Subject: Knee CPM machine for home use

Hello,

We supply rehabilitation equipment through medical dealers, who sell it or hire it to patients after knee surgery. We need a continuous passive motion machine for one leg, left or right. The patient sits on a pad that belongs to it, with thigh, calf and foot supported, and sets it from a hand console. We expect to sell 2,000 a year at a middle price. Cost matters, but not ahead of safety.

It should move the knee from straight to 140°, at 1 to 2.5° a second, with 35 N m at the knee on top of the leg's weight. Allow for an 18 kg leg and 1,000 N on the seat. It must fit adults with upper legs of 340 to 420 mm and 430 to 510 mm from knee to sole. The foot should tilt at least 15° each way.

Dealers deliver by car, and one person carries it. Set short and without its seat, it should stay within 1,000 x 350 mm. The whole product should weigh no more than 15 kg.

Patients use it alone. If power fails, the leg must stay where it is. A stop within reach must cut the motor's supply by itself. The therapist needs a hard limit on bending that can't be moved without a tool. Between moving and fixed parts, a gap must either stay at 25 mm or more, or never open past 4 mm.

It will stand on floors and beds, among dust and bedding. It goes from one patient to the next, so whatever touches skin must wash or wipe clean.

Power comes from our approved 24 V, 3.75 A adapter with a 5.5 x 2.5 mm plug. The machine may draw 72 W at most.

Regards,
Product manager

The designer's answer:

**What the leg asks of the drive**

The leg weighs 18 kg, so I take 180 N on the supports. The motor must lift it and still give 35 N m against a stiff knee. It must also hold the leg when power fails.

A motor at the knee is the direct answer. From a 0.9 N m gear motor it needs another stage of about 58:1 ((35 + 17) / 0.9, with 17 N m for the leg), riding beside the joint, with its cable crossing a hinge. I put the drive in the base instead. A carriage runs under the leg, the thigh frame is a crank and the calf frame is its connecting rod. Everything heavy stays on the floor, and both sides of the leg are driven equally.

**The straight knee is the hard place**

If the carriage pivot lay in line with hip and knee, the linkage would be at dead centre with the leg straight, and no force would bend it. Two uprights therefore put the pivot 183 mm below the knee's line. At the shortest leg this gives a lever of 300 x 183 / 698 = 79 mm. The worst setting, the shortest thigh with the longest calf, gives 69 mm.

The lever grows to about 300 mm in flexion on the shortest thigh. The same carriage force would then put 147 N m on the knee, so the electronics lower the motor's current limit as the knee bends.

**Screw, motor and guides**

The raised leg pushes the carriage back with roughly 250 N near full extension, so a belt would need a brake. A Tr16 x 4 screw has a lead angle of 5.2° and should hold by friction in its bronze nut. The price is efficiency, which I take as 35%.

- Force: 2π x 0.9 N m x 0.35 / 0.004 m = 495 N. I rate it at 490 N, with 640 N at peak.
- Speed: 330 rpm x 4 mm = 22 mm/s.

The worm motor lies across the base, where the frame's 270 mm width already gives room. Two 7200 angular-contact bearings take the thrust, and a 6200 floats at the other end.

The carriage runs on two hollow 16 mm shafts, 110 mm apart. With all 180 N at the middle of their 674 mm span they see about 45 MPa and sag 1 mm. The steel yoke that carries the uprights is flattened to 7 mm where it leaves the cover, between rubber lips 7.6 mm apart. These keep out bedding, but dust can still pass between them.

**One machine for many legs**

Thigh and calf each lengthen by 100 mm in 20 mm steps. 20 mm square tubes slide in 25 mm ones and lock with spring buttons. At least 96 mm stays engaged.

The base must lengthen too, by up to 194 mm. A fixed base for the longest leg would be about 1,080 mm long, over the limit.

The calf lengthens between knee and upright. Drawing only the foot out would be simpler, but with the calf at its steepest, 45° down, the foot bar would sit at 66 + 211 cos 45° - 178 sin 45° = 89 mm. The cover's roof is at about 101 mm there.

The base is drawn out by as many holes as thigh and calf together, and the settings are entered at the console. If the base is set too long, a 5 mm pin in each knee hinge stops the knee about 3° past straight.

Set too short by hand, the base would let the knee bend past the therapist's limit. So on base, thigh and calf the near button of each pair lies under a guard of 1.2 mm sheet, welded to the rail, and gives only to a 3 mm key. The far button alone frees nothing.

**Gaps for fingers**

The cover slots run 27 mm past the yoke at both ends. The uprights' feet are round and stay about 25 mm above the base rails. At hip and knee there is no room for 25 mm, so each fork has a hood that runs close over a drum concentric with the pin. The gap there hardly changes and stays under 4 mm.

**Frame, covers and volume**

The frame has 3.7 m of 25 x 25 x 2 tube. That is 1.8 kg in aluminium and 5.2 kg in steel, and with steel covers as well the machine would pass 15 kg. So the tubes are 6063-T6, sawn, drilled and TIG welded in jigs. The frame's brackets and the covers are 5052 sheet, laser-cut and folded. The motor cover is punched on a turret press, which also forms its louvres. At 2,000 a year this avoids press dies and leaves hole patterns easy to change.

Tooling goes where shape demands it: moulded ABS for boot, nose cap and console housing, and an extrusion die for the carriage. One section holds the seats for bushes and nut, which need only boring to size. The cuff shell and the shin and instep plates are ABS sheet, bent hot. Cloth and flat foam are cut on steel-rule dies.

**Holding and cleaning the leg**

The thigh lies in a cloth sling, the calf in a padded cuff and the foot in a boot that suits either side. Sling and straps are loop-faced cloth closed with hook tape, and come off for washing. The foam liners are closed-cell and wipe clean. The foot plate tilts 20° each way and is clamped by two knobs.

The seat has a hook that the hip cross tube drops into. The sitter's weight then keeps the machine from creeping, and the machine lifts out for carrying.

**Stopping, sensing and cables**

The stop key, or a pulled console plug, clears a latch and drops the relay that feeds the motor bridge. End switches sit in the motor's own lead. The encoder is on the motor, so no cable crosses hip or knee. The flexion switch's lead has a slack loop under the carriage.

The switch and its buffers ride on a bridge along the guide shafts. Two set screws lock it, reached with a key through the tray. It is delivered at 120° and can be set back by 92 mm.

**Assembly and service**

The base is welded and coated first. Carriage, screw, shafts and end blocks are built as one track on the bench, then bolted to the cross tubes from below. Motor, tray and covers follow, then thigh frame, calf frame, foot and soft parts. Holes in the tray let motor and track come out with the tray in place.

**Check against the brief**

The changes asked for below aren't in the model that follows; all of them hold up its release.

- Range: missed. Only the shortest thigh setting, 300 mm, reaches 140°, with the stop set back. The brief's shortest thigh, 340 mm, reaches about 128°; the longest leg reaches 117°, or 104° as delivered. It would need 155 mm more track, and 890 + 155 = 1,045 mm is too long, so I ask the buyer whether these angles will do.
- Torque: missed near straight. The worst setting gives 490 N x 0.069 m = 34 N m, and the leg's weight takes roughly 17 of it. By 15° of flexion the lever is 116 mm and 57 N m covers both. Straight, they need 52 / 0.069 = 754 N, so a gear motor of at least 0.9 x 754 / 490 = 1.4 N m must replace this one. The 35% efficiency is a guess, so the torque at the knee is to be measured. The motor must give it within the 2.9 A limit, lowered as under Supply, and still reach 330 x 2.5 / 3.2 = 258 rpm for the top speed.
- Speed: the top speed is met with the present motor; 22 mm/s still gives 3.2°/s at the longest lever. The larger motor is to be tested for it. The slow end is to be tested, as 1°/s at the straight knee means about 18 rpm.
- Leg sizes: met for the lower leg, with 422 to 522 mm from knee to sole. The thigh link runs from 300 to 400 mm, so a 420 mm thigh sits with its hip slightly behind the pivot. The pivot lies about 45 mm below the sitter's hip, so the hinge drifts along the thigh as the knee bends. Fit is to be tested.
- Foot tilt: met, 20° each way.
- Size: met, about 890 x 303 mm over sockets and nut caps. The base must grow to take the brake, and has 1,000 - 890 = 110 mm for it and the larger motor.
- Mass: estimated at 11 to 13 kg, which leaves 2 kg for brake and larger motor; to be weighed. The model has no handle, so carrying by one person is to be tried.
- Leg and seat loads: to be tested, the cuff shell first.
- Holding without power: missed. The thread holds only while its friction coefficient stays above about 0.09, and a greased bronze nut may come near that. So a spring-applied brake must hold the screw; its coil's draw comes off the motor's 70 W. The screw still beats a belt, as it leaves the brake no more than 754 N x 0.004 m / 2π = 0.48 N m.
- Stop: met. The key drops the relay without the controller, and lies about 320 mm from the middle of the hip axis, or 460 mm with the base fully drawn out.
- Hard limit on bending: met as to the tool, as the bridge moves only with a key. It can't be set below 120° on the shortest leg, so I ask the buyer how low therapists must go; less needs longer slots in the tray. Whether its two screws hold against the larger motor is to be worked out. A base set too short lets the knee bend further, so base, thigh and calf need a key too. Their guarded buttons stand 3 mm out of the rail and lie 5 + 1.2 - 3 = 3.2 mm deep behind a 4 mm hole, where no finger can press them.
- Finger gaps: missed at the sling, whose cloth comes within about 10 mm of the nose cap at full extension. Its hip end carries the thigh and can't be cut back that far. So sling and band must close beside the rails instead of underneath, and the nose cap must drop, until 25 mm stays with a leg in place; the sling's hold on the thigh is to be tested. The uprights' feet miss too: they stand at most 66 - 10.5 - 30 = 25.5 mm above the base rails, and the shafts' 1 mm sag leaves 24.5 mm, so they must end 2 mm higher. The other rigid parts meet the limits by layout, in most settings. With the longest thigh and shortest calf, the foot comes within an estimated 19 mm of the cover past 115°. The brief allows such a leg, so the roof there must drop by more than 25 - 19 = 6 mm, and the gap be measured.
- Cleaning and dust: to be tested in use. Sling and straps wash and the foam wipes clean, but the slots stay 7.6 mm open. The seat's cover is glued on and can't be washed, so it is of coated cloth that wipes clean. On a bed, the machine's footing and the motor's heat under bedding are to be tested.
- Supply: the jack fits. The motor's 2.9 A limit is 70 W, which leaves 2 W for electronics. Their 5 V rail can take 5 x 0.5 = 2.5 W before losses, so the limit must fall by the excess and by what the brake draws; to be measured.
- Price: not costed; to be worked out for 2,000 a year before release.

Two weak spots remain. A base set too long can load the knee stop with an estimated 70 N m, about where its tongue begins to yield. That could force the patient's knee backwards, so the tongue must be thicker, and worked out for the larger motor together with the stop pin, knee bracket and rivets. In deep flexion the cuff's foam lip touches the back of the thigh, so it must be cut back there and tried on a leg.

design.py (build123d, millimetres) builds the pieces and their assembly, and ends with product, the parts list, where each made piece names the folder of its shop programs. Its other words: bodies: what moves as one, the first standing still; joins: how the copies of a body hold; joints: a tree, each at 0 in the pose drawn; after: joints that move first; holds_by: the pair that keeps a setting, or hand, or load; stops: copies that meet at the end of a range; loops: pins that close a linkage; couples: gears, screws, belts and cables; followers: pushed along until they touch; cables: drawn only; order: each copy with the way it comes from, and how far; show: about six seconds of the product at work; comes_out: pulls right out; bends: pressed aside as the other moves; carries: the load of its use; yearly: how many are made in a year; spec: the ratings, loads, sizes and flows of such a product; drives: what moves each axis; tools: tool points with their payload; unit: two parts of one bought reducer or screw. Part 1 of 4:

FILE: design.py
"""Knee CPM rehabilitation machine.

A lead screw moves a carriage along the base. The thigh frame is the crank of a slider-crank and the calf frame,
with its two uprights, is the rod. X runs from the motor box to the seat mat; the hip posts end at x = 0.
"""

import math

from build123d import *


# ---- Tubes and base frame
TUBE, TUBE_WALL, TUBE_R = 25, 2, 2
SLIDE, SLIDE_WALL = 20, 1.5
WIDTH = 270
RAIL_Y = (WIDTH - TUBE) / 2
CLEAR_WIDTH = WIDTH - 2 * TUBE
FOOT_D, FOOT_H = 20, 5
FOOT_XS = (-855, -450, -45)
FRAME_Z = FOOT_H + TUBE / 2
WELD_LAND = 3  # a rail ends this far from the root of its slide, clear of the bead
BASE_RAIL_X = (-873, -TUBE - WELD_LAND)
HIP_FOOT_Y = 95
ACCESS_D = 10
COVER_SCREW_XS = (-690, -130)
BEARER_W, TAIL_BEARER_W, BEARER_H = 40, 30, 20
BEARER_Z, BEARER_TOP = FOOT_H + BEARER_H / 2, FOOT_H + BEARER_H
BEARER_ROW = 10  # from the bearer's middle to each row of screws
TRAY_SCREW_Y = 68
NOSE_SCREW_Y = 60
TAPPING_D, PILOT_D = 3.5, 2.8
PLUG_HEAD, PLUG_DEEP, PLUG_DOME_R = 6, 11, 22

# ---- Linkage. Along a link x runs toward the foot and z is square to the link
HIP_X, HIP_Z = -TUBE / 2, 75
THIGH_L, THIGH_ANGLE, THIGH_RISE = 300, 28, 8
HIP_WALL_X, BRACKET_T, BRACKET_R = 21, 2, 2
THIGH_RAIL_X = (HIP_WALL_X + BRACKET_T + WELD_LAND, 272)
THIGH_DRAIN_X, THIGH_DRAIN_D = 125, 8.5
CALF_RISE, YOKE_Z = 28, 66
KNEE_STUB_X, KNEE_STUB_MITRE, KNEE_STUB_WALL = (10, 41), 25, 3  # inside the knee bracket; the mitre clears the knee's drum
CALF_RAIL_X = (KNEE_STUB_X[1] + WELD_LAND, 390)
CALF_SLIDE_X = (KNEE_STUB_X[1], 240)
CALF_LOCK_X = 201  # at the shortest calf the button stands in the hole furthest from the knee
LOCKS, LOCK_PITCH, LOCK_HOLE, BUTTON_D, BUTTON_HOLE = 6, 20, 8.5, 8, 8.3
THIGH_LOCK_X, BASE_LOCK_X, SLIDE_NOSE = 212, -339, 10  # the first holes of the rows on the rails' sides
BASE_LOCKS, BASE_PITCH = 2 * LOCKS - 1, 19.4  # the pitch is what one hole of thigh or calf adds along the base at the straight knee
FOOT_LOCK_X = 320  # under the calf rail
GUARD_W, GUARD_H, GUARD_END, GUARD_HOLE = 10, 5, 8, 4  # over the near buttons of base, thigh and calf, which only a 3 mm key then reaches
UPRIGHT_X, UPRIGHT_DROP = 374, 183
UPRIGHT_END = 10.5  # its foot is short and round, and so stays 25 above the base rail at every lean, clear of a finger
GUSSET_X, GUSSET_DEEP, GUSSET_HOLE_D, GUSSET_HOLE_Z = 333, 22, 4, -16
KNEE_RIVETS, KNEE_RIVET_D, RIVET_BULB = ((16, 32), (27.5, 24)), 4.8, 7
FOOT_SLIDE_X = (FOOT_LOCK_X - SLIDE_NOSE, 463)
FOOT_BAR_X, FOOT_BAR_D = 452, 20
PIN_D, PIN_L, KNEE_PIN_L, BUSH_D, BUSH_FLANGE = 8, 32, 30, 10, 1  # shoulder screws in 8 x 10 flanged bushes
KNEE_BUSH_L, KNEE_BUSH_SINK = 5.5, 12  # steel-backed, ISO 3547, as they take the stop pin's force; the countersink clears the flange's bend
KNEE_RANGE = 140

# ---- Hip and knee hinges. Each is a fork round a drum that is concentric with its pin, and the fork's hood runs close over the drum:
# no gap there opens past 4. The bushes sit in the inner member, with their flanges between it and the fork as thrust faces
LOBE_R = 16.5  # the forks' cheeks cover the drums' open sides
POST_TOP, CAP_R, CAP_WRAP = HIP_Z + 10, 16, 120  # the post's top is rounded to a drum
PLAY = 0.4  # at each cheek of a fork, for two coats and the fold's scatter
HIP_BRACKET_W = TUBE + 2 * (BUSH_FLANGE + PLAY)
HIP_WALL_LOW, HIP_HOOD_X, HIP_HOOD_Z = -6, 6, CAP_R + BRACKET_T + 1
HIP_SLIT_X, HIP_SLIT_L = 13, 16
THIGH_SLIDE_X = (HIP_WALL_X + BRACKET_T, THIGH_LOCK_X + SLIDE_NOSE)
BASE_SLIDE_X = (BASE_LOCK_X - SLIDE_NOSE, -TUBE)
KNEE_BRACKET_W, KNEE_BRACKET_L, KNEE_BRACKET_LOW = TUBE + 2 * PLAY, 43, 14
KNEE_HOOD_X, KNEE_HOOD_ANGLE, KNEE_HOOD_L = 4, 60, 21  # the hood is steep, so that its tip stays close to the drum
TONGUE_W, TONGUE_FOLD_L, DRUM_R, DRUM_WRAP = 18.8, 22, 20, 215
STOP_PIN_D, STOP_PIN_L, STOP_PIN_R, STOP_PIN_ANGLE = 5, 32, 12.5, 35  # its tapered ends stand outside the cheeks
STOP_SLOT_W, STOP_SLOT_SPARE = 5.4, 2  # the pin ends the knee's way 3 degrees past straight

KNEE_X = HIP_X - THIGH_L * math.cos(math.radians(THIGH_ANGLE))
KNEE_Z = HIP_Z + THIGH_L * math.sin(math.radians(THIGH_ANGLE))
CALF_ANGLE = math.degrees(math.atan2(UPRIGHT_DROP, UPRIGHT_X) - math.asin((KNEE_Z - YOKE_Z) / math.hypot(UPRIGHT_DROP, UPRIGHT_X)))
THIGH = Location((HIP_X, 0, HIP_Z), (0, THIGH_ANGLE, 180))
CALF = Location((KNEE_X, 0, KNEE_Z), (0, CALF_ANGLE, 180))
YOKE_X = (CALF * Pos(UPRIGHT_X, 0, -UPRIGHT_DROP)).position.X
BOOT = Pos((CALF * Pos(FOOT_BAR_X, 0, CALF_RISE)).position)

# ---- Drive
LEAD, SCREW_D, JOURNAL_D, DRIVE_END_D = 4, 16, 10, 8  # Tr16 x 4
YOKE_D, YOKE_FLAT, YOKE_FLAT_Y, YOKE_SCREW_Y, YOKE_TAP, GROOVE_W = 16, 7, 86, 31, 13, 15.4
YOKE_HALF = RAIL_Y - TUBE / 2 - BUSH_FLANGE - 0.2
YOKE_SOCKET = PIN_L - TUBE - 2 * BUSH_FLANGE - 0.4
CARRIAGE_L, CARRIAGE_TOP, CARRIAGE_GROOVE, CARRIAGE_WEB = 74, 18.5, 1, 8
CARRIAGE_AHEAD = 7  # from the yoke to the carriage's middle
CARRIAGE_WALL, SEAT_D, SEAT_AS_EXTRUDED = 3, 28, 27.4  # LM16UU bushes and the nut's body
NUT_SCREW_Y = 19
AXIS_Z = YOKE_Z - YOKE_FLAT / 2 + CARRIAGE_GROOVE - CARRIAGE_TOP
ROD_D, ROD_Y, ROD_L = 16, 55, 712
PLATE_T, STRIKER_REACH, STRIKER_W, STRIKER_H, STRIKER_Z = 1.5, 8, 12, 10, 23
BLOCK_L, BLOCK_T, BLOCK_TOP = 146, 20, 20
BLOCK_FOOT = AXIS_Z - BEARER_TOP
BLOCK_FACES = (-758, -84)
STOP_T, STOP_HALF, STOP_LOW, STOP_BORE = 12, 68, -18, 16.2
STOP_TRAVEL, STOP_SCREW_D, STOP_SCREW_L = 92, 6, 35  # the flexion stop is delivered at 120 degrees, and can be set back as far as 140
BLOCK_SCREW_Y, CAP_SCREW_Y = 32, 20
BEARING_D, BEARING_W, BEARING_LIP_D, INNER_RING_D = 30, 9, 26, 16.4  # 7200 and 6200
BUFFER_D, BUFFER_H, BUFFER_Y, BUFFER_Z = 15, 15, 33, 5
END_GAP = BUFFER_H + 0.3
SWITCH_Y, SWITCH_BACK, SWITCH_PITCH = 32, 7, 9.5
STRIKER_Y = 7 - SWITCH_Y  # opposite the switch's roller
STEEL_T = 3
MOTOR_FACE_X = -821
MOTOR_HOLES = [(y, z) for y in (-22, 22) for z in (0, 26)]
MOTOR_FOOT_Y, MOTOR_SHAFT_OUT = 22, 15
COUPLING_D, COUPLING_L, COUPLING_HUB, COUPLING_X, SHAFT_FLAT = 25, 26, 9, -803, 3.5
GEARBOX_L, GEARBOX_W, WORM_OFFSET, CAN_D, CAN_L, ENCODER_L = 42, 60, 20, 45, 80, 14
NUT_L, NUT_FLANGE, NUT_FLANGE_T, NUT_FLATS, BALL_BUSH_L = 44, 48, 10, 32, 37
BEARER_HOLES = [(x, side * y) for x, y in ((BEARER_ROW, BLOCK_SCREW_Y), (-BEARER_ROW, MOTOR_FOOT_Y)) for side in (-1, 1)]
TAIL_BEARER_ROW = -3
INNER_ROW_XS = (BLOCK_FACES[0] - BEARER_ROW, BLOCK_FACES[1] + BEARER_ROW)
BEARER_XS = (INNER_ROW_XS[0] - BEARER_ROW, INNER_ROW_XS[1] - TAIL_BEARER_ROW)
STOP_FACE = BLOCK_FACES[1] - STOP_T - STOP_TRAVEL
STOP_SCREW_X = STOP_FACE + STOP_T / 2
CARRIAGE_X = YOKE_X + CARRIAGE_AHEAD
CARRIAGE_REACH = CARRIAGE_L / 2 + PLATE_T + END_GAP
TRAVEL = (BLOCK_FACES[0] + CARRIAGE_REACH - CARRIAGE_X, STOP_FACE + STOP_TRAVEL - CARRIAGE_REACH - CARRIAGE_X)
SCREW_START = BLOCK_FACES[0] - BLOCK_T + 2 * BEARING_W
SCREW_THREAD_L = 681
SCREW_END = SCREW_START + SCREW_THREAD_L

# ---- Tray and covers
COVER_T, COVER_R = 1.2, 1.2
BOX_REAR, BOX_TOP = -875, 112
BOX_CORNER, BOX_FRONT = -754, -746  # set back to leave a finger 25 of room behind the uprights and the yoke at full extension
BOX_HALF = WIDTH / 2 + 0.5 + COVER_T
COVER_LOW = 6
TUNNEL_HALF, TUNNEL_END, TUNNEL_SLOPE = 82, -103, 2  # the roof falls away, 25 under the cuff at full extension
THROAT_HALF, TAB_H = TUNNEL_HALF + 0.3, 22
SLOT_Z = (56, 76)  # the slots run on to the motor cover and the nose cap, 25 past the yoke at both ends, clear of a finger
LOUVRE_L, LOUVRE_W, LOUVRE_H = 48, 10, 4
LOUVRE_XS, LOUVRE_ZS = (-843, -786), (46, 66, 86)
NOSE_X, NOSE_TOP, NOSE_R, NOSE_WALL = -122, 93, 26, 2.5
TRAY_T = 1.2
TRAY_HALF = TUNNEL_HALF - COVER_T
TRAY_WALL_X = (-756, -88)
TRAY_FOOT_D, TRAY_FOOT_XS, TRAY_FOOT_Y = 9.5, (-690, -410, -130), 72  # take a hand that leans on the drive cover
PANEL_X, PANEL_HALF, PANEL_TOP = BOX_REAR + COVER_T, 109, 104
PANEL_SCREWS = [(y, z) for y in (-101, 101) for z in (45, 85)]
JACK_AT, SOCKET_AT, ROCKER_AT = (-78, 52), (-55, 52), (-66, 78)
PANEL_HOLE, ROCKER_HOLE = 12.2, (19.2, 12.9)  # M12 sockets and a 19 x 13 snap-in rocker
CLINCH_M4_HOLE, CLINCH_M6_HOLE, STANDOFF_HOLE, STANDOFF_H = 5.4, 8.7, 4.2, 8
SEAL_L, SEAL_H, SEAL_T, SEAL_GAP = 630, 16, 1.5, 7.6
SEAL_X = (BOX_FRONT + NOSE_X) / 2
BOARD_T = 1.6
MAIN_BOARD, MAIN_BOARD_AT, MAIN_BOARD_PITCH = 66, (-835, -71), 58
MAIN_BOARD_Z = FOOT_H - TRAY_T + STANDOFF_H
MAIN_PLUGS = {"supply": (-26.5, -15), "console": (-28, 12), "encoder": (-15, 28), "motor": (16, 27), "hip switch": (27, -4), "foot switch": (27, 12)}
CLIP_XS, CLIP_Y, STOP_CLIP_Y, LEAD_D = (-700, -550, -400), -66, 25, 3.5  # the flexion switch's lead

# ---- Sling and band. They and all the straps are of loop-faced cloth, on which hook tape holds anywhere
CLOTH_T, HOOK_T = 2, 2
SLING_X, SLING_WINDOW, SLING_SAG = (58, 270), (102, 232), 5
SLING_HOOK, SLING_HOOK_L, SLING_HOOK_ANGLE, SLING_SPARE = 38, 25, 4.6, 16
HIP_HOOK_L = 70  # the flaps at the hip end stay taut and carry the thigh
SCALLOP_X, SCALLOP_HALVES, SCALLOP_R = 195, (45, 74), 35  # the cuff swings in here
BAND_X, BAND_Y, BAND_HIGH, BAND_HEM = (70, 270), -8, 70, 12
BAND_R, BAND_ANGLE, BAND_SHOULDER_R = 160, 25, 45
BAND_SLOTS, BAND_SLOT_W, BAND_SLOT_Z = 10, 5, 10
BAND_TAIL_X, BAND_TAIL_W, BAND_TAIL_REACH, BAND_FOLD_L = 148, 80, 92, 95
BAND_HOOK_W, BAND_HOOK_ANGLE = 50, 3

# ---- Calf cuff
HANGER_X, HANGER_T, HANGER_LIP = (107, 272), 2, 8
CUFF_X, CUFF_HALF, CUFF_FLAT, CUFF_LOW, CUFF_TOP, CUFF_T, CUFF_CORNER = (45, 233), 68, 20, -38, 42, 3, 31
CUFF_NOTCH_X, CUFF_NOTCH_ANGLE, CUFF_NOTCH_R = 105, 75, 8
CUFF_SCREWS = [(x, y) for x in (120, 215) for y in (-14, 14)]
SINK_D = 6.8  # takes an ISO 10642 M3 head
LINER_T, PAD_T, STRAP_T = 4, 2, 1  # the liners are closed-cell foam, and wipe clean
RING_WIRE, RING_PITCH = 2, 10
BRIDGE_W, BRIDGE_SLOT, BRIDGE_RAMP = 14, 6, 25  # each strap is threaded under a bridge in its plate
SHIN_X, SHIN_Z, SHIN_L, SHIN_R, SHIN_ANGLE, SHIN_WING = 146, 57, 184, 60, 32, 20
SHIN_SLOT_L, SHIN_SLOT_ANGLE, SHIN_SLOT_X = 34, 3.5, 57
CUFF_STRAP_W, CUFF_STRAP_XS, CUFF_RING_AT, CUFF_HOOK_L = 25, (-12, 24), 12, 30
STUD_Z, STUD_POST_D, STUD_STAND, STUD_TAIL = -43, 4, 3, 9  # press studs, below the shin plate's crest
SHIN = Location((SHIN_X, 0, SHIN_Z), (0, CALF_ANGLE, 0))  # the shin plate lies level

# ---- Foot. About the foot bar, x toward the hip and z toward the toes
FOOT_PLATE_HALF, FOOT_PLATE_X, FOOT_PLATE_TOP, FOOT_PLATE_BACK = 50, 20, 177, -8
FOOT_PLATE_HOLE_D, FOOT_PLATE_HOLE_ZS = 9, (77, 104, 131)
SECTOR_R, SECTOR_T, SECTOR_BORE, SECTOR_BEVEL = 42, 3, FOOT_BAR_D + 0.2, 2
TILT_R, TILT_RANGE = 31, 20
HEEL_Z, BOOT_HALF, BOOT_TOE, BOOT_T, BOOT_DRAFT, BOOT_EDGE = -13, 52, 215, 3, 3, 7
BOOT_RIM = ((70, 8), (20, 19), (-20, 25), (-34, 52), (-36, 92))  # along the sole, height
BOOT_SCREWS = [(x, y) for x in (30, 165) for y in (-22, 22)]
BOOT_STRAP_W, BOOT_STRAP_XS, BOOT_RING_AT = 38, (78, 124), 2
STRAP_ROOM = 3  # between sole and foot plate, for a strap with its hook tape
BOOT_GATE_X = 50
INSTEP_X, INSTEP_L, INSTEP_H, INSTEP_R, INSTEP_ANGLE, INSTEP_WING = 108, 106, 71, 45, 40, 18
INSTEP_HOLE_D, INSTEP_HOLE_X = 6, 39
SOLE = Plane((FOOT_PLATE_X + STRAP_ROOM, 0, HEEL_Z), x_dir=(0, 0, 1), z_dir=(1, 0, 0)).location

# ---- Seat mat
MAT_X, MAT_HALVES, MAT_R, MAT_EDGE = (2, 607), (132, 193), 20, 6
MAT_BOARD_T, MAT_FOAM_T, MAT_FOAM_LAYERS, MAT_COVER_T = 5, 10, 2, 1
MAT_FEET = [(x, side * y) for x, y in ((40, 105), (305, 130), (570, 160)) for side in (-1, 1)]
LINK_T, LINK_HALF, LINK_HOOK_H, LINK_PLAY = 1.5, 75, 20, 1
MAT_RIVETS = [(x, y) for x in (25, 55) for y in (-60, 60)]

# ---- Console. About the middle of its face, x down the slope
CONSOLE_AT, CONSOLE_TILT = (-251, -248, 48.5), 19
CONSOLE_L, CONSOLE_W, CONSOLE_R, CONSOLE_WALL, CONSOLE_SEAM = 132, 110, 11, 2.4, -14
CONSOLE_FLOOR, CONSOLE_FLOOR_X, CONSOLE_FOOT_H = (112, 103), -256, 2.2
FACE_L, FACE_W, FACE_R, FACE_T = 121, 100, 6, 1
KEY_D, KEY_HOLE, KEY_SKIRT, KEY_GAP, SWITCH_H = 19, 19.6, 23, 0.5, 1.5
KEYS = [(x, y) for x in (-10, 18, 46) for y in (-32, 32)]
STOP_KEY = (46, 0)
DISPLAY, DISPLAY_H, DISPLAY_XS = (19, 37.6), 8, (-37, -9, 19)  # three digits of 0.56 inch
CONSOLE_SCREWS = [(x, y) for x in (-30, 32) for y in (-41, 41)]
CONSOLE_BOARD, CONSOLE_BOARD_X = (110, 94), 3
CORD_D, GROMMET_HOLE, CORD_PLUG_X = 4, 7, 42
CONSOLE_FEET = [(x, y) for x in (-46, 46) for y in (-30, 30)]
CONSOLE = Location(CONSOLE_AT, (0, CONSOLE_TILT, 0))

LOW = (Align.CENTER, Align.CENTER, Align.MIN)
HIGH = (Align.CENTER, Align.CENTER, Align.MAX)
SIDES = (-1, 1)


# ================================================================ Sketches
def sin(degrees):
    return math.sin(math.radians(degrees))


def cos(degrees):
    return math.cos(math.radians(degrees))


def outline(*corners):
    """A polygon whose corners are (x, y) or (x, y, radius)."""
    with BuildSketch() as sketch:
        Polygon(*[corner[:2] for corner in corners], align=None)
        for x, y, *radius in corners:
            if radius:
                fillet(sketch.vertices().sort_by_distance((x, y, 0))[0], radius[0])
    return sketch.sketch


def lobed(radius, *corners):
    """An outline that runs anticlockwise through the corners, and closes round a circle about the origin."""
    touch = lambda corner, way: math.degrees(math.atan2(corner[1], corner[0]) + way * math.acos(radius / math.hypot(*corner[:2])))
    start = touch(corners[-1], 1)
    sweep = (touch(corners[0], -1) - start) % 360
    with BuildSketch() as sketch:
        with BuildLine():
            arc = CenterArc((0, 0), radius, start, sweep)
            Polyline(arc @ 1, *[corner[:2] for corner in corners], arc @ 0)
        make_face()
        for x, y, *rounding in corners:
            if rounding:
                fillet(sketch.vertices().sort_by_distance((x, y, 0))[0], rounding[0])
    return sketch.sketch


def bent(t, *steps, both=True):
    """Section of a sheet that starts along +x with its underside on y = 0; both: and the same toward -x.
    A step is a flat length, or (angle, inside radius) of a bend; positive angles bend up."""
    point, heading, under, over = Vector(0, 0), 0, [], []
    across = lambda angle: Vector(-sin(angle), cos(angle))
    for step in steps:
        if isinstance(step, tuple):
            angle, radius = step
            reach = radius + t if angle > 0 else -radius
            centre, turns = point + across(heading) * reach, (heading, heading + angle / 2, heading + angle)
            under.append([centre - across(turn) * reach for turn in turns])
            over.append([centre - across(turn) * (reach - t) for turn in turns])
            heading += angle
        else:
            under.append([point, point + Vector(cos(heading), sin(heading)) * step])
            over.append([end + across(heading) * t for end in under[-1]])
        point = under[-1][-1]
    with BuildSketch() as sketch:
        with BuildLine():
            for points in [*under, *over, [under[0][0], over[0][0]], [under[-1][-1], over[-1][-1]]]:
                Line(*points) if len(points) == 2 else ThreePointArc(*points)
        make_face()
        if both:
            mirror(about=Plane.YZ)
    return sketch.sketch


def saddle(inside, t, radius, leg):
    """Section of a U that opens downward, with the underside of its web on y = 0."""
    return bent(t, inside / 2 - radius, (-90, radius), leg - radius)


def halves(t, near, far):
    """Section of a strap or band that runs from its crest toward +x by the steps near, and toward -x by the steps far."""
    with BuildSketch() as sketch:
        add(bent(t, *far, both=False))
        mirror(about=Plane.YZ, mode=Mode.REPLACE)
        add(bent(t, *near, both=False))
    return sketch.sketch


def tube_section(w, h, wall):
    with BuildSketch() as sketch:
        RectangleRounded(w, h, TUBE_R)
        if wall < TUBE_R:
            RectangleRounded(w - 2 * wall, h - 2 * wall, TUBE_R - wall, mode=Mode.SUBTRACT)
        else:
            Rectangle(w - 2 * wall, h - 2 * wall, mode=Mode.SUBTRACT)
    return sketch.sketch


def across_x(x, z=0):
    """The plane of a section: its x is the product's y, and it is extruded along x."""
    return Plane((x, 0, z), x_dir=(0, 1, 0), z_dir=(1, 0, 0))


def at(x, y, z, way=(0, 0, 1), x_dir=None):
    """A place whose own z axis points the given way."""
    return Plane((x, y, z), x_dir=x_dir, z_dir=way).location


UP, DOWN = (0, 0, 1), (0, 0, -1)


# ================================================================ Base frame
def base_lock_xs():
    return [BASE_LOCK_X + i * BASE_PITCH for i in range(BASE_LOCKS)]


def make_base_rail():
    """A key reaches the drive cover's screws through it, along z. The lock holes are on its inner side."""
    with BuildPart() as rail:
        extrude(across_x(BASE_RAIL_X[0]) * tube_section(TUBE, TUBE, TUBE_WALL), BASE_RAIL_X[1] - BASE_RAIL_X[0])
        with Locations(*[(x, 0, TUBE / 2) for x in COVER_SCREW_XS]):
            Hole(ACCESS_D / 2)
        with Locations(*[(x, 0, TUBE / 2) for x in base_lock_xs()]):
            Hole(LOCK_HOLE / 2, 2 * TUBE_WALL)
    return rail.part


def slide_tube(ends, button_x):
    """The inner tube of a telescope, with its snap button's hole on +z."""
    with BuildPart() as slide:
        extrude(across_x(ends[0]) * tube_section(SLIDE, SLIDE, SLIDE_WALL), ends[1] - ends[0])
        with Locations((button_x, 0, SLIDE / 2)):
            Hole(BUTTON_HOLE / 2, 2 * SLIDE_WALL)
    return slide.part


def make_base_slide():
    """Welded to the hip post. A key reaches the drive cover's screw through it."""
    with BuildPart() as slide:
        add(slide_tube(BASE_SLIDE_X, BASE_LOCK_X))
        with Locations((COVER_SCREW_XS[1], 0, SLIDE / 2)):
            Hole(ACCESS_D / 2)
    return slide.part


def lock_guard(count, pitch):
    """A channel that stands on the rail's face, z = 0, over a row of lock holes. The button runs inside it, and is pressed with a key through its holes."""
    reach = (count - 1) * pitch / 2 + GUARD_END
    with BuildPart() as guard:
        extrude(across_x(-reach, GUARD_H) * saddle(GUARD_W, COVER_T, COVER_R, GUARD_H), 2 * reach)
        with Locations((0, 0, GUARD_H + COVER_T)), GridLocations(pitch, 0, count, 1):
            Hole(GUARD_HOLE / 2, 2 * COVER_T)
    return guard.part


def make_base_guard():
    with BuildPart() as guard:
        add(lock_guard(BASE_LOCKS, BASE_PITCH))
    return guard.part


def make_leg_guard():
    """One fits the thigh rail, another the calf rail."""
    with BuildPart() as guard:
        add(lock_guard(LOCKS, LOCK_PITCH))
    return guard.part


def make_hip_post():
    with BuildPart() as post:
        extrude(tube_section(TUBE, TUBE, TUBE_WALL), POST_TOP - FOOT_H)
        with Locations(at(0, TUBE / 2, HIP_Z - FOOT_H, (0, 1, 0))):
            Hole(BUSH_D / 2)
    return post.part


def make_hip_cap():
    """The hip's drum: a strip rolled over the post's top and welded to both its faces. The pivot is the y axis."""
    end = (TUBE / 2 - CAP_R * sin(CAP_WRAP)) / cos(CAP_WRAP)
    with BuildPart() as cap:
        extrude(Plane.XZ * Pos(0, CAP_R) * bent(BRACKET_T, (-CAP_WRAP, CAP_R), end), TUBE / 2, both=True)
    return cap.part


def make_hip_cross_tube():
    with BuildPart() as tube:
        extrude(Plane.XZ * tube_section(TUBE, TUBE, TUBE_WALL), CLEAR_WIDTH / 2, both=True)
        with Locations(*[at(TUBE / 2, side * NOSE_SCREW_Y, BEARER_Z - FRAME_Z, (1, 0, 0)) for side in SIDES]):
            Hole(ACCESS_D / 2)  # a driver reaches the nose cap's screws here
    return tube.part


def bearer_tube(width, holes, tray_x):
    """The tray is screwed on under it."""
    with BuildPart() as tube:
        extrude(Plane.XZ * tube_section(width, BEARER_H, TUBE_WALL), CLEAR_WIDTH / 2, both=True)
        with Locations(*[(x, y, BEARER_H / 2) for x, y in holes]):
            Hole(5.5 / 2)
        with Locations(*[at(x, y, -BEARER_H / 2, DOWN) for x, y in holes]):
            Hole(ACCESS_D / 2, 2 * TUBE_WALL)  # the screws' heads pass here
        with Locations(*[at(tray_x, side * TRAY_SCREW_Y, -BEARER_H / 2, DOWN) for side in SIDES]):
            Hole(PILOT_D / 2, 2 * TUBE_WALL)
    return tube.part


def make_bearer():
    """Carries an end block on its +x row of holes, and the motor bracket on its -x row."""
    with BuildPart() as tube:
        add(bearer_tube(BEARER_W, BEARER_HOLES, BEARER_ROW))
    return tube.part


def make_tail_bearer():
    """Carries the other end block and the nose cap. It is narrower, and lets the flexion stop's screws come up to that block."""
    with BuildPart() as tube:
        add(bearer_tube(TAIL_BEARER_W, [(TAIL_BEARER_ROW, side * BLOCK_SCREW_Y) for side in SIDES], TAIL_BEARER_ROW))
        with Locations(*[at(TAIL_BEARER_W / 2, side * NOSE_SCREW_Y, 0, (1, 0, 0)) for side in SIDES]):
            Hole(PILOT_D / 2, 2 * TUBE_WALL)
    return tube.part


def main_board_holes():
    return [(x * MAIN_BOARD_PITCH / 2, y * MAIN_BOARD_PITCH / 2) for x in SIDES for y in SIDES]


def make_base_tray():
    """Floor, the walls under the slots and the rear panel. The floor's top is z = 0."""
    bend = 2 * TRAY_T
    floor_half, wide_end = TRAY_HALF - bend, TRAY_WALL_X[0] - 4
    with BuildPart() as tray:
        extrude(across_x(TRAY_WALL_X[0], -TRAY_T) * bent(TRAY_T, floor_half, (90, TRAY_T), SLOT_Z[0] - FOOT_H - TRAY_T), TRAY_WALL_X[1] - TRAY_WALL_X[0])
        with BuildSketch():
            with Locations((wide_end, 0)):
                Rectangle(INNER_ROW_XS[1] + 14 - wide_end, 2 * (floor_half - 2), align=(Align.MIN, Align.CENTER))
        extrude(amount=-TRAY_T)
        rear = bent(TRAY_T, wide_end - PANEL_X - bend, (90, TRAY_T), PANEL_TOP - FOOT_H - TRAY_T, both=False)
        extrude(Plane((wide_end, 0, -TRAY_T), x_dir=(-1, 0, 0), z_dir=(0, 1, 0)) * rear, PANEL_HALF, both=True)
        with Locations(*[(x, side * TRAY_SCREW_Y) for x in INNER_ROW_XS for side in SIDES]):
            Hole(3.8 / 2)
        with Locations(*[(BEARER_XS[0] + x, y) for x, y in BEARER_HOLES], *[(INNER_ROW_XS[1], side * BLOCK_SCREW_Y) for side in SIDES]):
            Hole(ACCESS_D / 2, TRAY_T)  # motor and track come out with the tray in place
        with BuildSketch():
            with Locations(*[(STOP_SCREW_X + STOP_TRAVEL / 2, side * ROD_Y) for side in SIDES]):
                SlotCenterToCenter(STOP_TRAVEL, STOP_SCREW_D + 1)  # the flexion stop is set here
        extrude(amount=-TRAY_T, mode=Mode.SUBTRACT)
        with Locations(MAIN_BOARD_AT), Locations(*main_board_holes()):
            Hole(STANDOFF_HOLE / 2, TRAY_T)
        with Locations(*[at(x, TRAY_HALF, FRAME_Z - FOOT_H, (0, 1, 0)) for x in COVER_SCREW_XS]):
            Hole(CLINCH_M4_HOLE / 2)
        with BuildSketch(across_x(PANEL_X, -FOOT_H)):
            with Locations(*PANEL_SCREWS):
                Circle(CLINCH_M4_HOLE / 2)
            with Locations(JACK_AT, SOCKET_AT):
                Circle(PANEL_HOLE / 2)
            with Locations(ROCKER_AT):
                Rectangle(*ROCKER_HOLE)
        extrude(amount=TRAY_T, mode=Mode.SUBTRACT)
    return tray.part


TUNNEL_ROOF = Plane((BOX_FRONT, 0, BOX_TOP - COVER_T), x_dir=(0, 1, 0), z_dir=(cos(TUNNEL_SLOPE), 0, -sin(TUNNEL_SLOPE)))


def make_drive_cover():
    """The long cover. Its skirts end at the slots, and a leg at each end laps the tray's wall."""
    rear, over_bearer = TRAY_WALL_X[0] + 2, BEARER_TOP + 3
    heel, foot_end, toe = rear - 16, COVER_SCREW_XS[0] + 10, COVER_SCREW_XS[1] - 13
    side = outline((BOX_FRONT + 0.3, BOX_TOP + 1), (BOX_FRONT + 0.3, BOX_TOP - 12), (heel, BOX_TOP - 12, 3), (heel, over_bearer, 3), (rear, over_bearer, 2), (rear, COVER_LOW, 3),
                   (foot_end, COVER_LOW, 3), (foot_end, SLOT_Z[0], 3), (BOX_FRONT, SLOT_Z[0], 2), (BOX_FRONT, SLOT_Z[1], 2),
                   (NOSE_X, SLOT_Z[1], 2), (NOSE_X, SLOT_Z[0], 2), (toe, SLOT_Z[0], 3), (toe, COVER_LOW, 3), (TUNNEL_END, COVER_LOW, 3), (TUNNEL_END, BOX_TOP + 1))
    with BuildPart() as cover:
        extrude(TUNNEL_ROOF.offset(-30) * saddle(2 * TRAY_HALF, COVER_T, COVER_R, BOX_TOP), TUNNEL_END - BOX_FRONT + 60)
        extrude(Plane.XZ * side, WIDTH, both=True, mode=Mode.INTERSECT)
        with Locations(*[at(x, TUNNEL_HALF, FRAME_Z, (0, 1, 0)) for x in COVER_SCREW_XS]):
            Hole(4.5 / 2)
    return cover.part


def louvre_hood(sink):
    """A louvre standing on z = 0 and open toward -y; sink lowers it to give its underside."""
    with BuildPart() as hood:
        Wedge(LOUVRE_L, LOUVRE_H, LOUVRE_W, LOUVRE_H, LOUVRE_W - 0.01, LOUVRE_L - LOUVRE_H, LOUVRE_W, align=(Align.CENTER, Align.MIN, Align.CENTER), rotation=(90, 0, 0))
        if sink:
            Box(LOUVRE_L, LOUVRE_W, 2 * sink, align=HIGH)
    return hood.part.moved(Pos(0, 0, -sink))


COVER_BEND = COVER_T + COVER_R
SPLAY = math.degrees(math.atan2(BOX_FRONT - BOX_CORNER, BOX_HALF - TUNNEL_HALF))


def motor_cover_corners():
    """Of the flat top, from the near rear corner round to the far one."""
    corner = (BOX_CORNER - COVER_BEND * (1 - sin(SPLAY)) / cos(SPLAY), BOX_HALF - COVER_BEND)
    throat = (corner[0] + (corner[1] - THROAT_HALF) * sin(SPLAY) / cos(SPLAY), THROAT_HALF)
    half = [(BOX_REAR + COVER_BEND, BOX_HALF - COVER_BEND), corner, throat]
    return [(x, -y) for x, y in half] + half[::-1]


def cover_wall(start, end, laps):
    """A wall folded down from the top's edge; it reaches past its bend by the laps, to close the corners."""
    run = Vector(end) - Vector(start)
    edge = Plane((*start, BOX_TOP - COVER_T), x_dir=run.cross(Vector(UP)), z_dir=-run)
    with BuildPart() as wall:
        extrude(edge * bent(COVER_T, (-90, COVER_R), 2, both=False), run.length, dir=run.normalized())
        with Locations(Plane((*start, COVER_LOW), x_dir=run, z_dir=UP)), Locations((-laps[0], -COVER_R)):
            Box(run.length + sum(laps), COVER_T, BOX_TOP - COVER_LOW - COVER_BEND - 1.4, align=(Align.MIN, Align.MAX, Align.MIN))
    return wall.part


def cover_front_wall():
    """The near one. It is notched over the base rail, and its tab shares the drive cover's screw."""
    corner, throat = motor_cover_corners()[1:3]
    root_y = -TUNNEL_HALF - COVER_BEND * (1 - sin(SPLAY))
    inner = Vector(corner) + Vector(cos(SPLAY), -sin(SPLAY)) * COVER_R
    root = Vector(inner.X + (root_y - inner.Y) * sin(SPLAY) / cos(SPLAY), root_y, COVER_LOW)
    foot = Plane(root, x_dir=(sin(SPLAY), cos(SPLAY), 0), z_dir=DOWN)
    with BuildPart() as wall:
        add(cover_wall(corner, throat, (0.8, 0)))
        with Locations(foot):
            Box(10, 10, TAB_H + 2, align=(Align.MIN, Align.CENTER, Align.MAX), mode=Mode.SUBTRACT)
            with Locations((-(CLEAR_WIDTH / 2 - 1.5 + root_y) / cos(SPLAY), 0)):
                Box(2 * TUBE, 10, FOOT_H + TUBE + 0.5 - COVER_LOW, align=(Align.MAX, Align.CENTER, Align.MAX), mode=Mode.SUBTRACT)
        extrude(foot * bent(COVER_T, (90 - SPLAY, COVER_R), COVER_SCREW_XS[0] + 8 - BOX_FRONT, both=False), TAB_H, dir=UP)
        with Locations(at(COVER_SCREW_XS[0], -TUNNEL_HALF, FRAME_Z, (0, 1, 0))):
            Hole(4.5 / 2, COVER_T)
    return wall.part


def make_motor_cover():
    """A top with five walls folded down from it. The rear wall frames the tray's panel."""
    ring = motor_cover_corners()
    with BuildPart() as cover:
        with BuildSketch(Plane.XY.offset(BOX_TOP)):
            Polygon(*ring[:3], (BOX_FRONT, 3 - THROAT_HALF), (BOX_FRONT, THROAT_HALF - 3), *ring[3:], align=None)
        extrude(amount=-COVER_T)
        for wall in (cover_wall(*ring[:2], (1.1, 0.8)), cover_front_wall()):
            add([wall, wall.mirror(Plane.XZ)])
        add(cover_wall(ring[-1], ring[0], (1.1, 1.1)))
        with BuildSketch(across_x(BOX_REAR)):
            Rectangle(2 * (PANEL_HALF - 16), PANEL_TOP - 12, align=(Align.CENTER, Align.MIN))
            with Locations(*PANEL_SCREWS):
                Circle(4.5 / 2)
        extrude(amount=COVER_T, mode=Mode.SUBTRACT)
        with Locations(*[at(x, side * BOX_HALF, z, (0, side, 0), (-side, 0, 0)) for x in LOUVRE_XS for z in LOUVRE_ZS for side in SIDES]):
            add(louvre_hood(0))
            add(louvre_hood(COVER_T), mode=Mode.SUBTRACT)
    return cover.part


NOSE_END = BEARER_XS[1] + TAIL_BEARER_W / 2 + NOSE_WALL
NOSE_HALF = TUNNEL_HALF + 0.6 + NOSE_WALL


def nose_body(inset, back=0):
    """The nose cap's outside, or with an inset the room in it. Draft 1 degree along x."""
    with BuildPart() as body:
        with BuildSketch(across_x(NOSE_X - back)):
            with Locations((0, NOSE_TOP - inset)):
                Rectangle(2 * (NOSE_HALF - inset), NOSE_TOP + 40, align=(Align.CENTER, Align.MAX))
        extrude(amount=NOSE_END - inset - NOSE_X + back, taper=1)
        fillet(body.faces().sort_by(Axis.X)[-1].edges().sort_by(Axis.Z)[-1], NOSE_R - inset)
        fillet([edge for edge in body.edges() if abs(edge.center().Y) > 50 and edge.center().X > NOSE_X + 1 and edge.center().Z > 0], 3.5 - inset)
    return body.part


def nose_underside():
    """Side view of what is cut from the nose cap's underside: the walls ride over the bearer."""
    inner = NOSE_END - NOSE_WALL
    return outline((NOSE_X - 50, BEARER_TOP + 2.5), (inner, BEARER_TOP + 0.5, 1), (inner, COVER_LOW), (NOSE_END + 50, COVER_LOW + 1), (NOSE_END + 50, -60), (NOSE_X - 50, -60))


def make_nose_cap():
    with BuildPart() as cap:
        add(nose_body(0))
        add(nose_body(NOSE_WALL, 1), mode=Mode.SUBTRACT)
        extrude(Plane.XZ * nose_underside(), WIDTH, both=True, mode=Mode.SUBTRACT)
        with Locations(*[at(NOSE_END, side * NOSE_SCREW_Y, BEARER_Z, (1, 0, 0)) for side in SIDES]):
            Hole(4 / 2, NOSE_WALL)
    return cap.part


def make_slot_seal():
    with BuildPart() as seal:
        Box(SEAL_L, SEAL_T, SEAL_H)
    return seal.part


# ================================================================ Drive
def make_end_block():
    """Holds the screw's bearings and both shafts. The face toward the carriage is x = 0; the screw's axis is x."""
    with BuildPart() as block:
        with Locations((0, 0, BLOCK_TOP)):
            Box(BLOCK_T, BLOCK_L, BLOCK_TOP + BLOCK_FOOT, align=(Align.MAX, Align.CENTER, Align.MAX))
        with Locations(at(-BLOCK_T, 0, 0, (-1, 0, 0))):
            CounterBoreHole(BEARING_LIP_D / 2, BEARING_D / 2, 2 * BEARING_W)
        with Locations(*[at(0, side * ROD_Y, 0, (1, 0, 0)) for side in SIDES]):
            Hole(ROD_D / 2)
        chamfer([edge for edge in block.faces().sort_by(Axis.X)[0].edges().filter_by(GeomType.CIRCLE)], 0.5)
        chamfer([edge for edge in block.faces().sort_by(Axis.X)[-1].edges().filter_by(GeomType.CIRCLE)], 0.5)
        with Locations(*[at(0, y, z, (1, 0, 0)) for y, z in block_cross_holes()]):
            Hole(4 / 2)  # M4 for the cap and the buffers
        with Locations(*[(-BLOCK_T / 2, side * ROD_Y, BLOCK_TOP) for side in SIDES]):
            Hole(5 / 2, BLOCK_TOP)  # M5 set screws on the shafts
        with Locations(*[at(-BEARER_ROW, side * BLOCK_SCREW_Y, -BLOCK_FOOT, DOWN) for side in SIDES]):
            Hole(5 / 2, 12)
            Hole(4.2 / 2, 15)
        with Locations(*[(-SWITCH_BACK, SWITCH_Y + side * SWITCH_PITCH / 2, BLOCK_TOP) for side in SIDES]):
            Hole(2 / 2, 6.5)
            Hole(1.6 / 2, 8)
    return block.part


def block_cross_holes():
    return [(side * y, z) for y, z in ((CAP_SCREW_Y, 0), (BUFFER_Y, BUFFER_Z)) for side in SIDES]


def make_flexion_stop():
    """A bridge that slides on the guide shafts with the flexion switch and two buffers. Two set screws lock it from under the tray.
    The face toward the carriage is x = 0; the screw's axis is x."""
    arch, waist = SCREW_D / 2 + 3, BUFFER_Z - BUFFER_D / 2 - 1.5
    half = [(arch, arch, 6), (2 * arch, waist, 6), (ROD_Y - 11, waist, 6), (ROD_Y - 8, STOP_LOW, 3), (ROD_Y + 8, STOP_LOW, 3), (STOP_HALF, waist, 6), (STOP_HALF, arch, 6), (ROD_Y - 8, BLOCK_TOP, 6)]
    with BuildPart() as stop:
        extrude(across_x(0) * outline(*half, *[(-y, *rest) for y, *rest in half[::-1]]), -STOP_T)
        with Locations(*[at(0, side * ROD_Y, 0, (1, 0, 0)) for side in SIDES]):
            CounterSinkHole(STOP_BORE / 2, STOP_BORE / 2 + 0.5, counter_sink_angle=90)
        with Locations(*[at(0, side * BUFFER_Y, BUFFER_Z, (1, 0, 0)) for side in SIDES]):
            Hole(4 / 2)
        with Locations(*[at(-STOP_T / 2, side * ROD_Y, STOP_LOW, DOWN) for side in SIDES]):
            Hole(STOP_SCREW_D / 2, -STOP_LOW)
        with Locations(*[(-SWITCH_BACK, SWITCH_Y + side * SWITCH_PITCH / 2, BLOCK_TOP) for side in SIDES]):
            Hole(2 / 2, 6.5)
            Hole(1.6 / 2, 8)
    return stop.part


def make_bearing_cap():
    with BuildPart() as cap:
        with BuildSketch():
            RectangleRounded(2 * CAP_SCREW_Y + 14, BEARING_D + 3, 5)
            Circle(BEARING_LIP_D / 2 - 1, mode=Mode.SUBTRACT)
            with Locations(*[(side * CAP_SCREW_Y, 0) for side in SIDES]):
                Circle(4.5 / 2, mode=Mode.SUBTRACT)
        extrude(amount=STEEL_T)
    return cap.part


MOTOR_FOOT_X = BEARER_XS[0] - BEARER_ROW - MOTOR_FACE_X


def make_motor_bracket():
    """An angle that stands on the bearer. The motor's face is x = 0 and its shaft is the x axis."""
    toe, half = MOTOR_FOOT_X + 9, MOTOR_HOLES[-1][0] + 10
    section = bent(STEEL_T, toe - 2 * STEEL_T, (90, STEEL_T), BLOCK_FOOT + MOTOR_HOLES[-1][1] + 9 - 2 * STEEL_T, both=False)
    with BuildPart() as bracket:
        extrude(Plane((toe, 0, -BLOCK_FOOT), x_dir=(-1, 0, 0), z_dir=(0, 1, 0)) * section, half, both=True)
        fillet(bracket.edges().filter_by(Axis.X).group_by(Axis.Z)[-1], 5)
        with BuildSketch(across_x(0)):
            Circle(14 / 2)  # pilot on the gearbox's boss
            with Locations(*MOTOR_HOLES):
                Circle(4.5 / 2)
        extrude(amount=STEEL_T, mode=Mode.SUBTRACT)
        with Locations(*[at(MOTOR_FOOT_X, side * MOTOR_FOOT_Y, -BLOCK_FOOT, DOWN) for side in SIDES]):
            Hole(5.5 / 2, STEEL_T)
    return bracket.part


def carriage_profile():
    """The extruded section: three barrels under one web, before their seats are bored."""
    barrel = SEAT_D / 2 + CARRIAGE_WALL
    with BuildSketch() as profile:
        with Locations((0, CARRIAGE_TOP)):
            Rectangle(2 * ROD_Y, CARRIAGE_WEB, align=(Align.CENTER, Align.MAX))
        with Locations((-ROD_Y, 0), (0, 0), (ROD_Y, 0)):
            Circle(barrel)
        SlotCenterToCenter(2 * NUT_SCREW_Y, 10)  # ribs for the nut's screws
        fillet(profile.vertices().filter_by(lambda v: barrel - 5 < abs(v.X) < ROD_Y - 5 and abs(abs(v.X) - NUT_SCREW_Y) > 0.1), 1.5)
        with Locations((-ROD_Y, 0), (0, 0), (ROD_Y, 0)):
            Circle(SEAT_AS_EXTRUDED / 2, mode=Mode.SUBTRACT)
    return profile.sketch


def make_carriage():
    with BuildPart() as carriage:
        extrude(across_x(0) * carriage_profile(), CARRIAGE_L / 2, both=True)
        with Locations(*[at(CARRIAGE_L / 2, y, 0, (1, 0, 0)) for y in (-ROD_Y, 0, ROD_Y)]):
            Hole(SEAT_D / 2)
        chamfer([edge for edge in carriage.edges().filter_by(GeomType.CIRCLE) if abs(edge.radius - SEAT_D / 2) < 0.01], 0.5)
        with Locations((-CARRIAGE_AHEAD, 0, CARRIAGE_TOP - CARRIAGE_GROOVE)):
            Box(GROOVE_W, 2 * BLOCK_L, CARRIAGE_GROOVE, align=LOW, mode=Mode.SUBTRACT)  # locates the yoke
        with Locations(*[(-CARRIAGE_AHEAD, side * YOKE_SCREW_Y, CARRIAGE_TOP) for side in SIDES]):
            Hole(5 / 2, CARRIAGE_WEB + 1)
        with Locations(*[at(end * CARRIAGE_L / 2, side * NUT_SCREW_Y, 0, (end, 0, 0)) for end in SIDES for side in SIDES]):
            Hole(5 / 2, 12)
            Hole(4.2 / 2, 15)
    return carriage.part


def make_carriage_plate():
    """Keeps the ball bushes in, meets the buffers, and carries the pad that trips the end switch. Its back is x = 0."""
    low, striker_half = -SEAT_D / 2 - CARRIAGE_WALL - 1, SWITCH_Y + 16
    half = [(ROD_Y + 16, low, 10), (ROD_Y + 16, -low - 2, 10), (striker_half, -low - 2, 2), (striker_half, STRIKER_Z + STRIKER_H / 2 + 1, 3)]
    with BuildPart() as plate:
        extrude(across_x(0) * outline(*half, *[(-y, *rest) for y, *rest in half[::-1]]), PLATE_T)
        with BuildSketch(across_x(0)):
            Circle(SEAT_D / 2 + 0.25)
            with Locations(*[(side * ROD_Y, 0) for side in SIDES]):
                Circle(ROD_D / 2 + 3)
            with Locations(*[(side * NUT_SCREW_Y, 0) for side in SIDES]):
                Circle(5.5 / 2)
        extrude(amount=PLATE_T, mode=Mode.SUBTRACT)
    return plate.part

def make_yoke():
    """Lies along y. It is flat where it crosses the carriage and passes the seals."""
    with BuildPart() as yoke:
        Cylinder(YOKE_D / 2, 2 * YOKE_HALF, rotation=(90, 0, 0))
        chamfer(yoke.edges().filter_by(GeomType.CIRCLE), 0.5)
        with Locations(*[at(0, 0, side * YOKE_FLAT / 2, (0, 0, side), (1, 0, 0)) for side in SIDES]):
            Box(2 * YOKE_D, 2 * YOKE_FLAT_Y, YOKE_D, align=LOW, mode=Mode.SUBTRACT)
        with Locations(*[(0, side * YOKE_SCREW_Y, YOKE_FLAT / 2) for side in SIDES]):
            Hole(5.5 / 2)
        with Locations(*[at(0, side * YOKE_HALF, 0, (0, side, 0)) for side in SIDES]):
            CounterBoreHole(6 / 2, PIN_D / 2, YOKE_SOCKET, YOKE_SOCKET + YOKE_TAP)
            Hole(5 / 2, YOKE_SOCKET + YOKE_TAP + 2)
    return yoke.part


# ================================================================ Thigh and calf frames
def calf_lock_xs():
    return [CALF_LOCK_X - i * LOCK_PITCH for i in range(LOCKS)]


def thigh_lock_xs():
    return [THIGH_LOCK_X - i * LOCK_PITCH for i in range(LOCKS)]


def make_thigh_rail():
    """The hole opposite the lock holes drains the tube when it is washed for coating.
    The lock holes are on the far rail's inner side, and on the near rail's outer side, where their guard stays 25 clear of the nose cap."""
    with BuildPart() as rail:
        extrude(across_x(THIGH_RAIL_X[0]) * tube_section(TUBE, TUBE, TUBE_WALL), THIGH_RAIL_X[1] - THIGH_RAIL_X[0])
        with Locations((THIGH_DRAIN_X, 0, TUBE / 2)):
            Hole(THIGH_DRAIN_D / 2, 2 * TUBE_WALL)
        with Locations(*[at(x, 0, -TUBE / 2, DOWN) for x in thigh_lock_xs()]):
            Hole(LOCK_HOLE / 2, 2 * TUBE_WALL)
    return rail.part


def make_thigh_slide():
    with BuildPart() as slide:
        add(slide_tube(THIGH_SLIDE_X, THIGH_LOCK_X))
    return slide.part


def make_hip_bracket():
    """An end wall, which the thigh slide is welded to, with two cheeks and a hood folded back round the post's drum. The pivot is the y axis."""
    fold_x, fold_z, top, outside = HIP_WALL_X - BRACKET_R, HIP_HOOD_Z - BRACKET_R, HIP_HOOD_Z + BRACKET_T, HIP_WALL_X + BRACKET_T
    neck_half, shoulder_x, notch_z = HIP_BRACKET_W / 2 - BRACKET_R - 2, fold_x - 1, fold_z - 1
    side = lobed(LOBE_R, (shoulder_x, HIP_WALL_LOW), (outside, HIP_WALL_LOW), (outside, notch_z), (shoulder_x, notch_z), (shoulder_x, top), (HIP_HOOD_X, top, 6))
    wall = Plane((HIP_WALL_X, 0, -2 * LOBE_R), x_dir=(0, -1, 0), z_dir=UP)
    hood = Plane((HIP_WALL_X, 0, notch_z), x_dir=UP, z_dir=(0, 1, 0))
    with BuildPart() as bracket:
        extrude(wall * saddle(HIP_BRACKET_W, BRACKET_T, BRACKET_R, HIP_WALL_X + LOBE_R + 1), 4 * LOBE_R)
        extrude(Plane.XZ * side, TUBE, both=True, mode=Mode.INTERSECT)
        extrude(hood * bent(BRACKET_T, fold_z - notch_z, (-90, BRACKET_R), fold_x - shoulder_x, both=False), neck_half, both=True)
        with BuildSketch(Plane.XY.offset(HIP_HOOD_Z)):
            with Locations((HIP_HOOD_X, 0)):
                Rectangle(shoulder_x - HIP_HOOD_X, HIP_BRACKET_W - 1, align=(Align.MIN, Align.CENTER))
            with Locations((HIP_SLIT_X, 0)):
                SlotOverall(HIP_SLIT_L, BRACKET_T, rotation=90, mode=Mode.SUBTRACT)
        extrude(amount=BRACKET_T)
        with Locations(at(0, TUBE, 0, (0, 1, 0))):
            Hole(PIN_D / 2)
    return bracket.part


def make_knee_tongue():
    """Is welded to the thigh rail's end and lies inside the knee bracket; the pivot is the y axis.
    Its web runs on and is rolled round between its cheeks as the knee's drum. The stop pin runs in the arc slots."""
    top, start = DRUM_R - BRACKET_T, THIGH_RAIL_X[1] - THIGH_L
    fold_end, notch_z = start + TONGUE_FOLD_L, top - BRACKET_R - 2
    web = lambda x: Plane((x, 0, top), x_dir=(1, 0, 0), z_dir=(0, -1, 0))
    with BuildSketch(Plane.XZ) as side:
        add(lobed(DRUM_R - 1, (start, DRUM_R), (start, THIGH_RISE - TUBE / 2)))
        with Locations((fold_end, notch_z)):
            Rectangle(2 * DRUM_R, DRUM_R, align=Align.MIN, mode=Mode.SUBTRACT)
        with Locations((start, notch_z)):
            Rectangle(TONGUE_FOLD_L, DRUM_R, align=Align.MIN)
    with BuildSketch() as openings:
        Circle(BUSH_D / 2)
        SlotArc(CenterArc((0, 0), STOP_PIN_R, STOP_PIN_ANGLE - KNEE_RANGE - STOP_SLOT_SPARE, KNEE_RANGE + 2 * STOP_SLOT_SPARE, mode=Mode.PRIVATE), STOP_SLOT_W)
    with BuildPart() as tongue:
        extrude(across_x(start, top) * saddle(TONGUE_W, BRACKET_T, BRACKET_R, 2 * DRUM_R), DRUM_R - start)
        extrude(side.sketch, TUBE, both=True, mode=Mode.INTERSECT)
        extrude(web(fold_end) * bent(BRACKET_T, -fold_end / 2, both=False), TONGUE_W / 2 - BRACKET_R - 0.5, both=True)
        extrude(web(fold_end / 2) * bent(BRACKET_T, -fold_end / 2, (-DRUM_WRAP, top), both=False), TONGUE_W / 2 - 0.5, both=True)
        extrude(Plane.XZ * openings.sketch, TUBE, both=True, mode=Mode.SUBTRACT)
        with Locations(*[at(0, way * (TONGUE_W / 2 + BRACKET_T), 0, (0, way, 0)) for way in SIDES]):
            CounterSinkHole(BUSH_D / 2, KNEE_BUSH_SINK / 2, BRACKET_T, 90)
    return tongue.part


KNEE_BRACKET_TOP = CALF_RISE + TUBE / 2 + PLAY
STOP_PIN_AT = (STOP_PIN_R * cos(STOP_PIN_ANGLE), STOP_PIN_R * sin(STOP_PIN_ANGLE))


def make_knee_bracket():
    """Riveted over the knee stub, which only the rivets place. Its hood runs 3 over the tongue's drum; the pivot is the y axis."""
    top, outer_r = KNEE_BRACKET_TOP, BRACKET_R + BRACKET_T
    brow = Vector(KNEE_HOOD_X - outer_r * sin(KNEE_HOOD_ANGLE), top - BRACKET_R + outer_r * cos(KNEE_HOOD_ANGLE))
    on_hood = lambda length: (brow.X - length * cos(KNEE_HOOD_ANGLE), brow.Y - length * sin(KNEE_HOOD_ANGLE))
    notch = on_hood((brow.Y - top + outer_r) / sin(KNEE_HOOD_ANGLE))
    side = lobed(LOBE_R, (LOBE_R, KNEE_BRACKET_LOW, 8), (KNEE_BRACKET_L, KNEE_BRACKET_LOW, 2), (KNEE_BRACKET_L, top + 5), (KNEE_HOOD_X + 2, top + 5),
                 (KNEE_HOOD_X + 2, notch[1]), notch, on_hood(KNEE_HOOD_L))
    hood = bent(BRACKET_T, 2, (-KNEE_HOOD_ANGLE, BRACKET_R), KNEE_HOOD_L, both=False)
    with BuildPart() as bracket:
        extrude(across_x(-30, top) * saddle(KNEE_BRACKET_W, BRACKET_T, BRACKET_R, 60), 80)
        extrude(Plane.XZ * side, TUBE, both=True, mode=Mode.INTERSECT)
        extrude(Plane((KNEE_HOOD_X + 2, 0, top), x_dir=(-1, 0, 0), z_dir=(0, 1, 0)) * hood, KNEE_BRACKET_W / 2 - BRACKET_R - 0.5, both=True)
        with BuildSketch(Plane.XZ):
            Circle(PIN_D / 2)
            with Locations(STOP_PIN_AT):
                Circle(STOP_PIN_D / 2)
            with Locations(*KNEE_RIVETS):
                Circle((KNEE_RIVET_D + 0.1) / 2)
        extrude(amount=TUBE, both=True, mode=Mode.SUBTRACT)
    return bracket.part


def make_knee_stub():
    """Takes the knee bracket's rivets. The calf slide stands on its thick wall, and is welded to it all round."""
    with BuildPart() as stub:
        extrude(across_x(0) * tube_section(TUBE, TUBE, KNEE_STUB_WALL), KNEE_STUB_X[1])
        split(bisect_by=Plane((KNEE_STUB_X[0], 0, 0), z_dir=(cos(KNEE_STUB_MITRE), 0, sin(KNEE_STUB_MITRE))))
        with Locations(*[at(x, TUBE / 2, z - CALF_RISE, (0, 1, 0)) for x, z in KNEE_RIVETS]):
            Hole((KNEE_RIVET_D + 0.1) / 2)
    return stub.part


def make_calf_slide():
    with BuildPart() as slide:
        add(slide_tube(CALF_SLIDE_X, CALF_LOCK_X))
    return slide.part


def make_calf_rail():
    """Slides away from the knee with its upright, the cuff and the foot. The hole on its underside locks the foot slide."""
    with BuildPart() as rail:
        extrude(across_x(CALF_RAIL_X[0]) * tube_section(TUBE, TUBE, TUBE_WALL), CALF_RAIL_X[1] - CALF_RAIL_X[0])
        with Locations(*[(x, 0, TUBE / 2) for x in calf_lock_xs()], at(FOOT_LOCK_X, 0, -TUBE / 2, DOWN)):
            Hole(LOCK_HOLE / 2, 2 * TUBE_WALL)
    return rail.part


UPRIGHT_TOP = UPRIGHT_DROP + CALF_RISE - TUBE / 2


def make_upright():
    """The carriage pivot is the y axis."""
    with BuildPart() as upright:
        extrude(Plane.XY.offset(-UPRIGHT_END) * tube_section(TUBE, TUBE, TUBE_WALL), UPRIGHT_TOP + UPRIGHT_END)
        with BuildSketch(Plane.XZ):
            with Locations((0, TUBE / 2 - UPRIGHT_END)):
                Rectangle(2 * TUBE, TUBE, align=(Align.CENTER, Align.MAX))
                Circle(TUBE / 2, mode=Mode.SUBTRACT)
        extrude(amount=TUBE, both=True, mode=Mode.SUBTRACT)
        with Locations(at(0, TUBE / 2, 0, (0, 1, 0))):
            Hole(BUSH_D / 2)
    return upright.part


def make_gusset():
    top, low = CALF_RISE + TUBE / 2, CALF_RISE - TUBE / 2
    side = outline((GUSSET_X, top + 5), (GUSSET_X, low, 3), (UPRIGHT_X - 10, -GUSSET_DEEP, 3), (CALF_RAIL_X[1], -GUSSET_DEEP, 3), (CALF_RAIL_X[1], top + 5))
    with BuildPart() as gusset:
        extrude(across_x(GUSSET_X, top) * saddle(TUBE, BRACKET_T, BRACKET_R, top + GUSSET_DEEP), CALF_RAIL_X[1] - GUSSET_X)
        extrude(Plane.XZ * side, TUBE, both=True, mode=Mode.INTERSECT)
        with Locations(at(UPRIGHT_X, TUBE, GUSSET_HOLE_Z, (0, 1, 0))):
            Hole(GUSSET_HOLE_D / 2)  # for the welding jig's pins
    return gusset.part
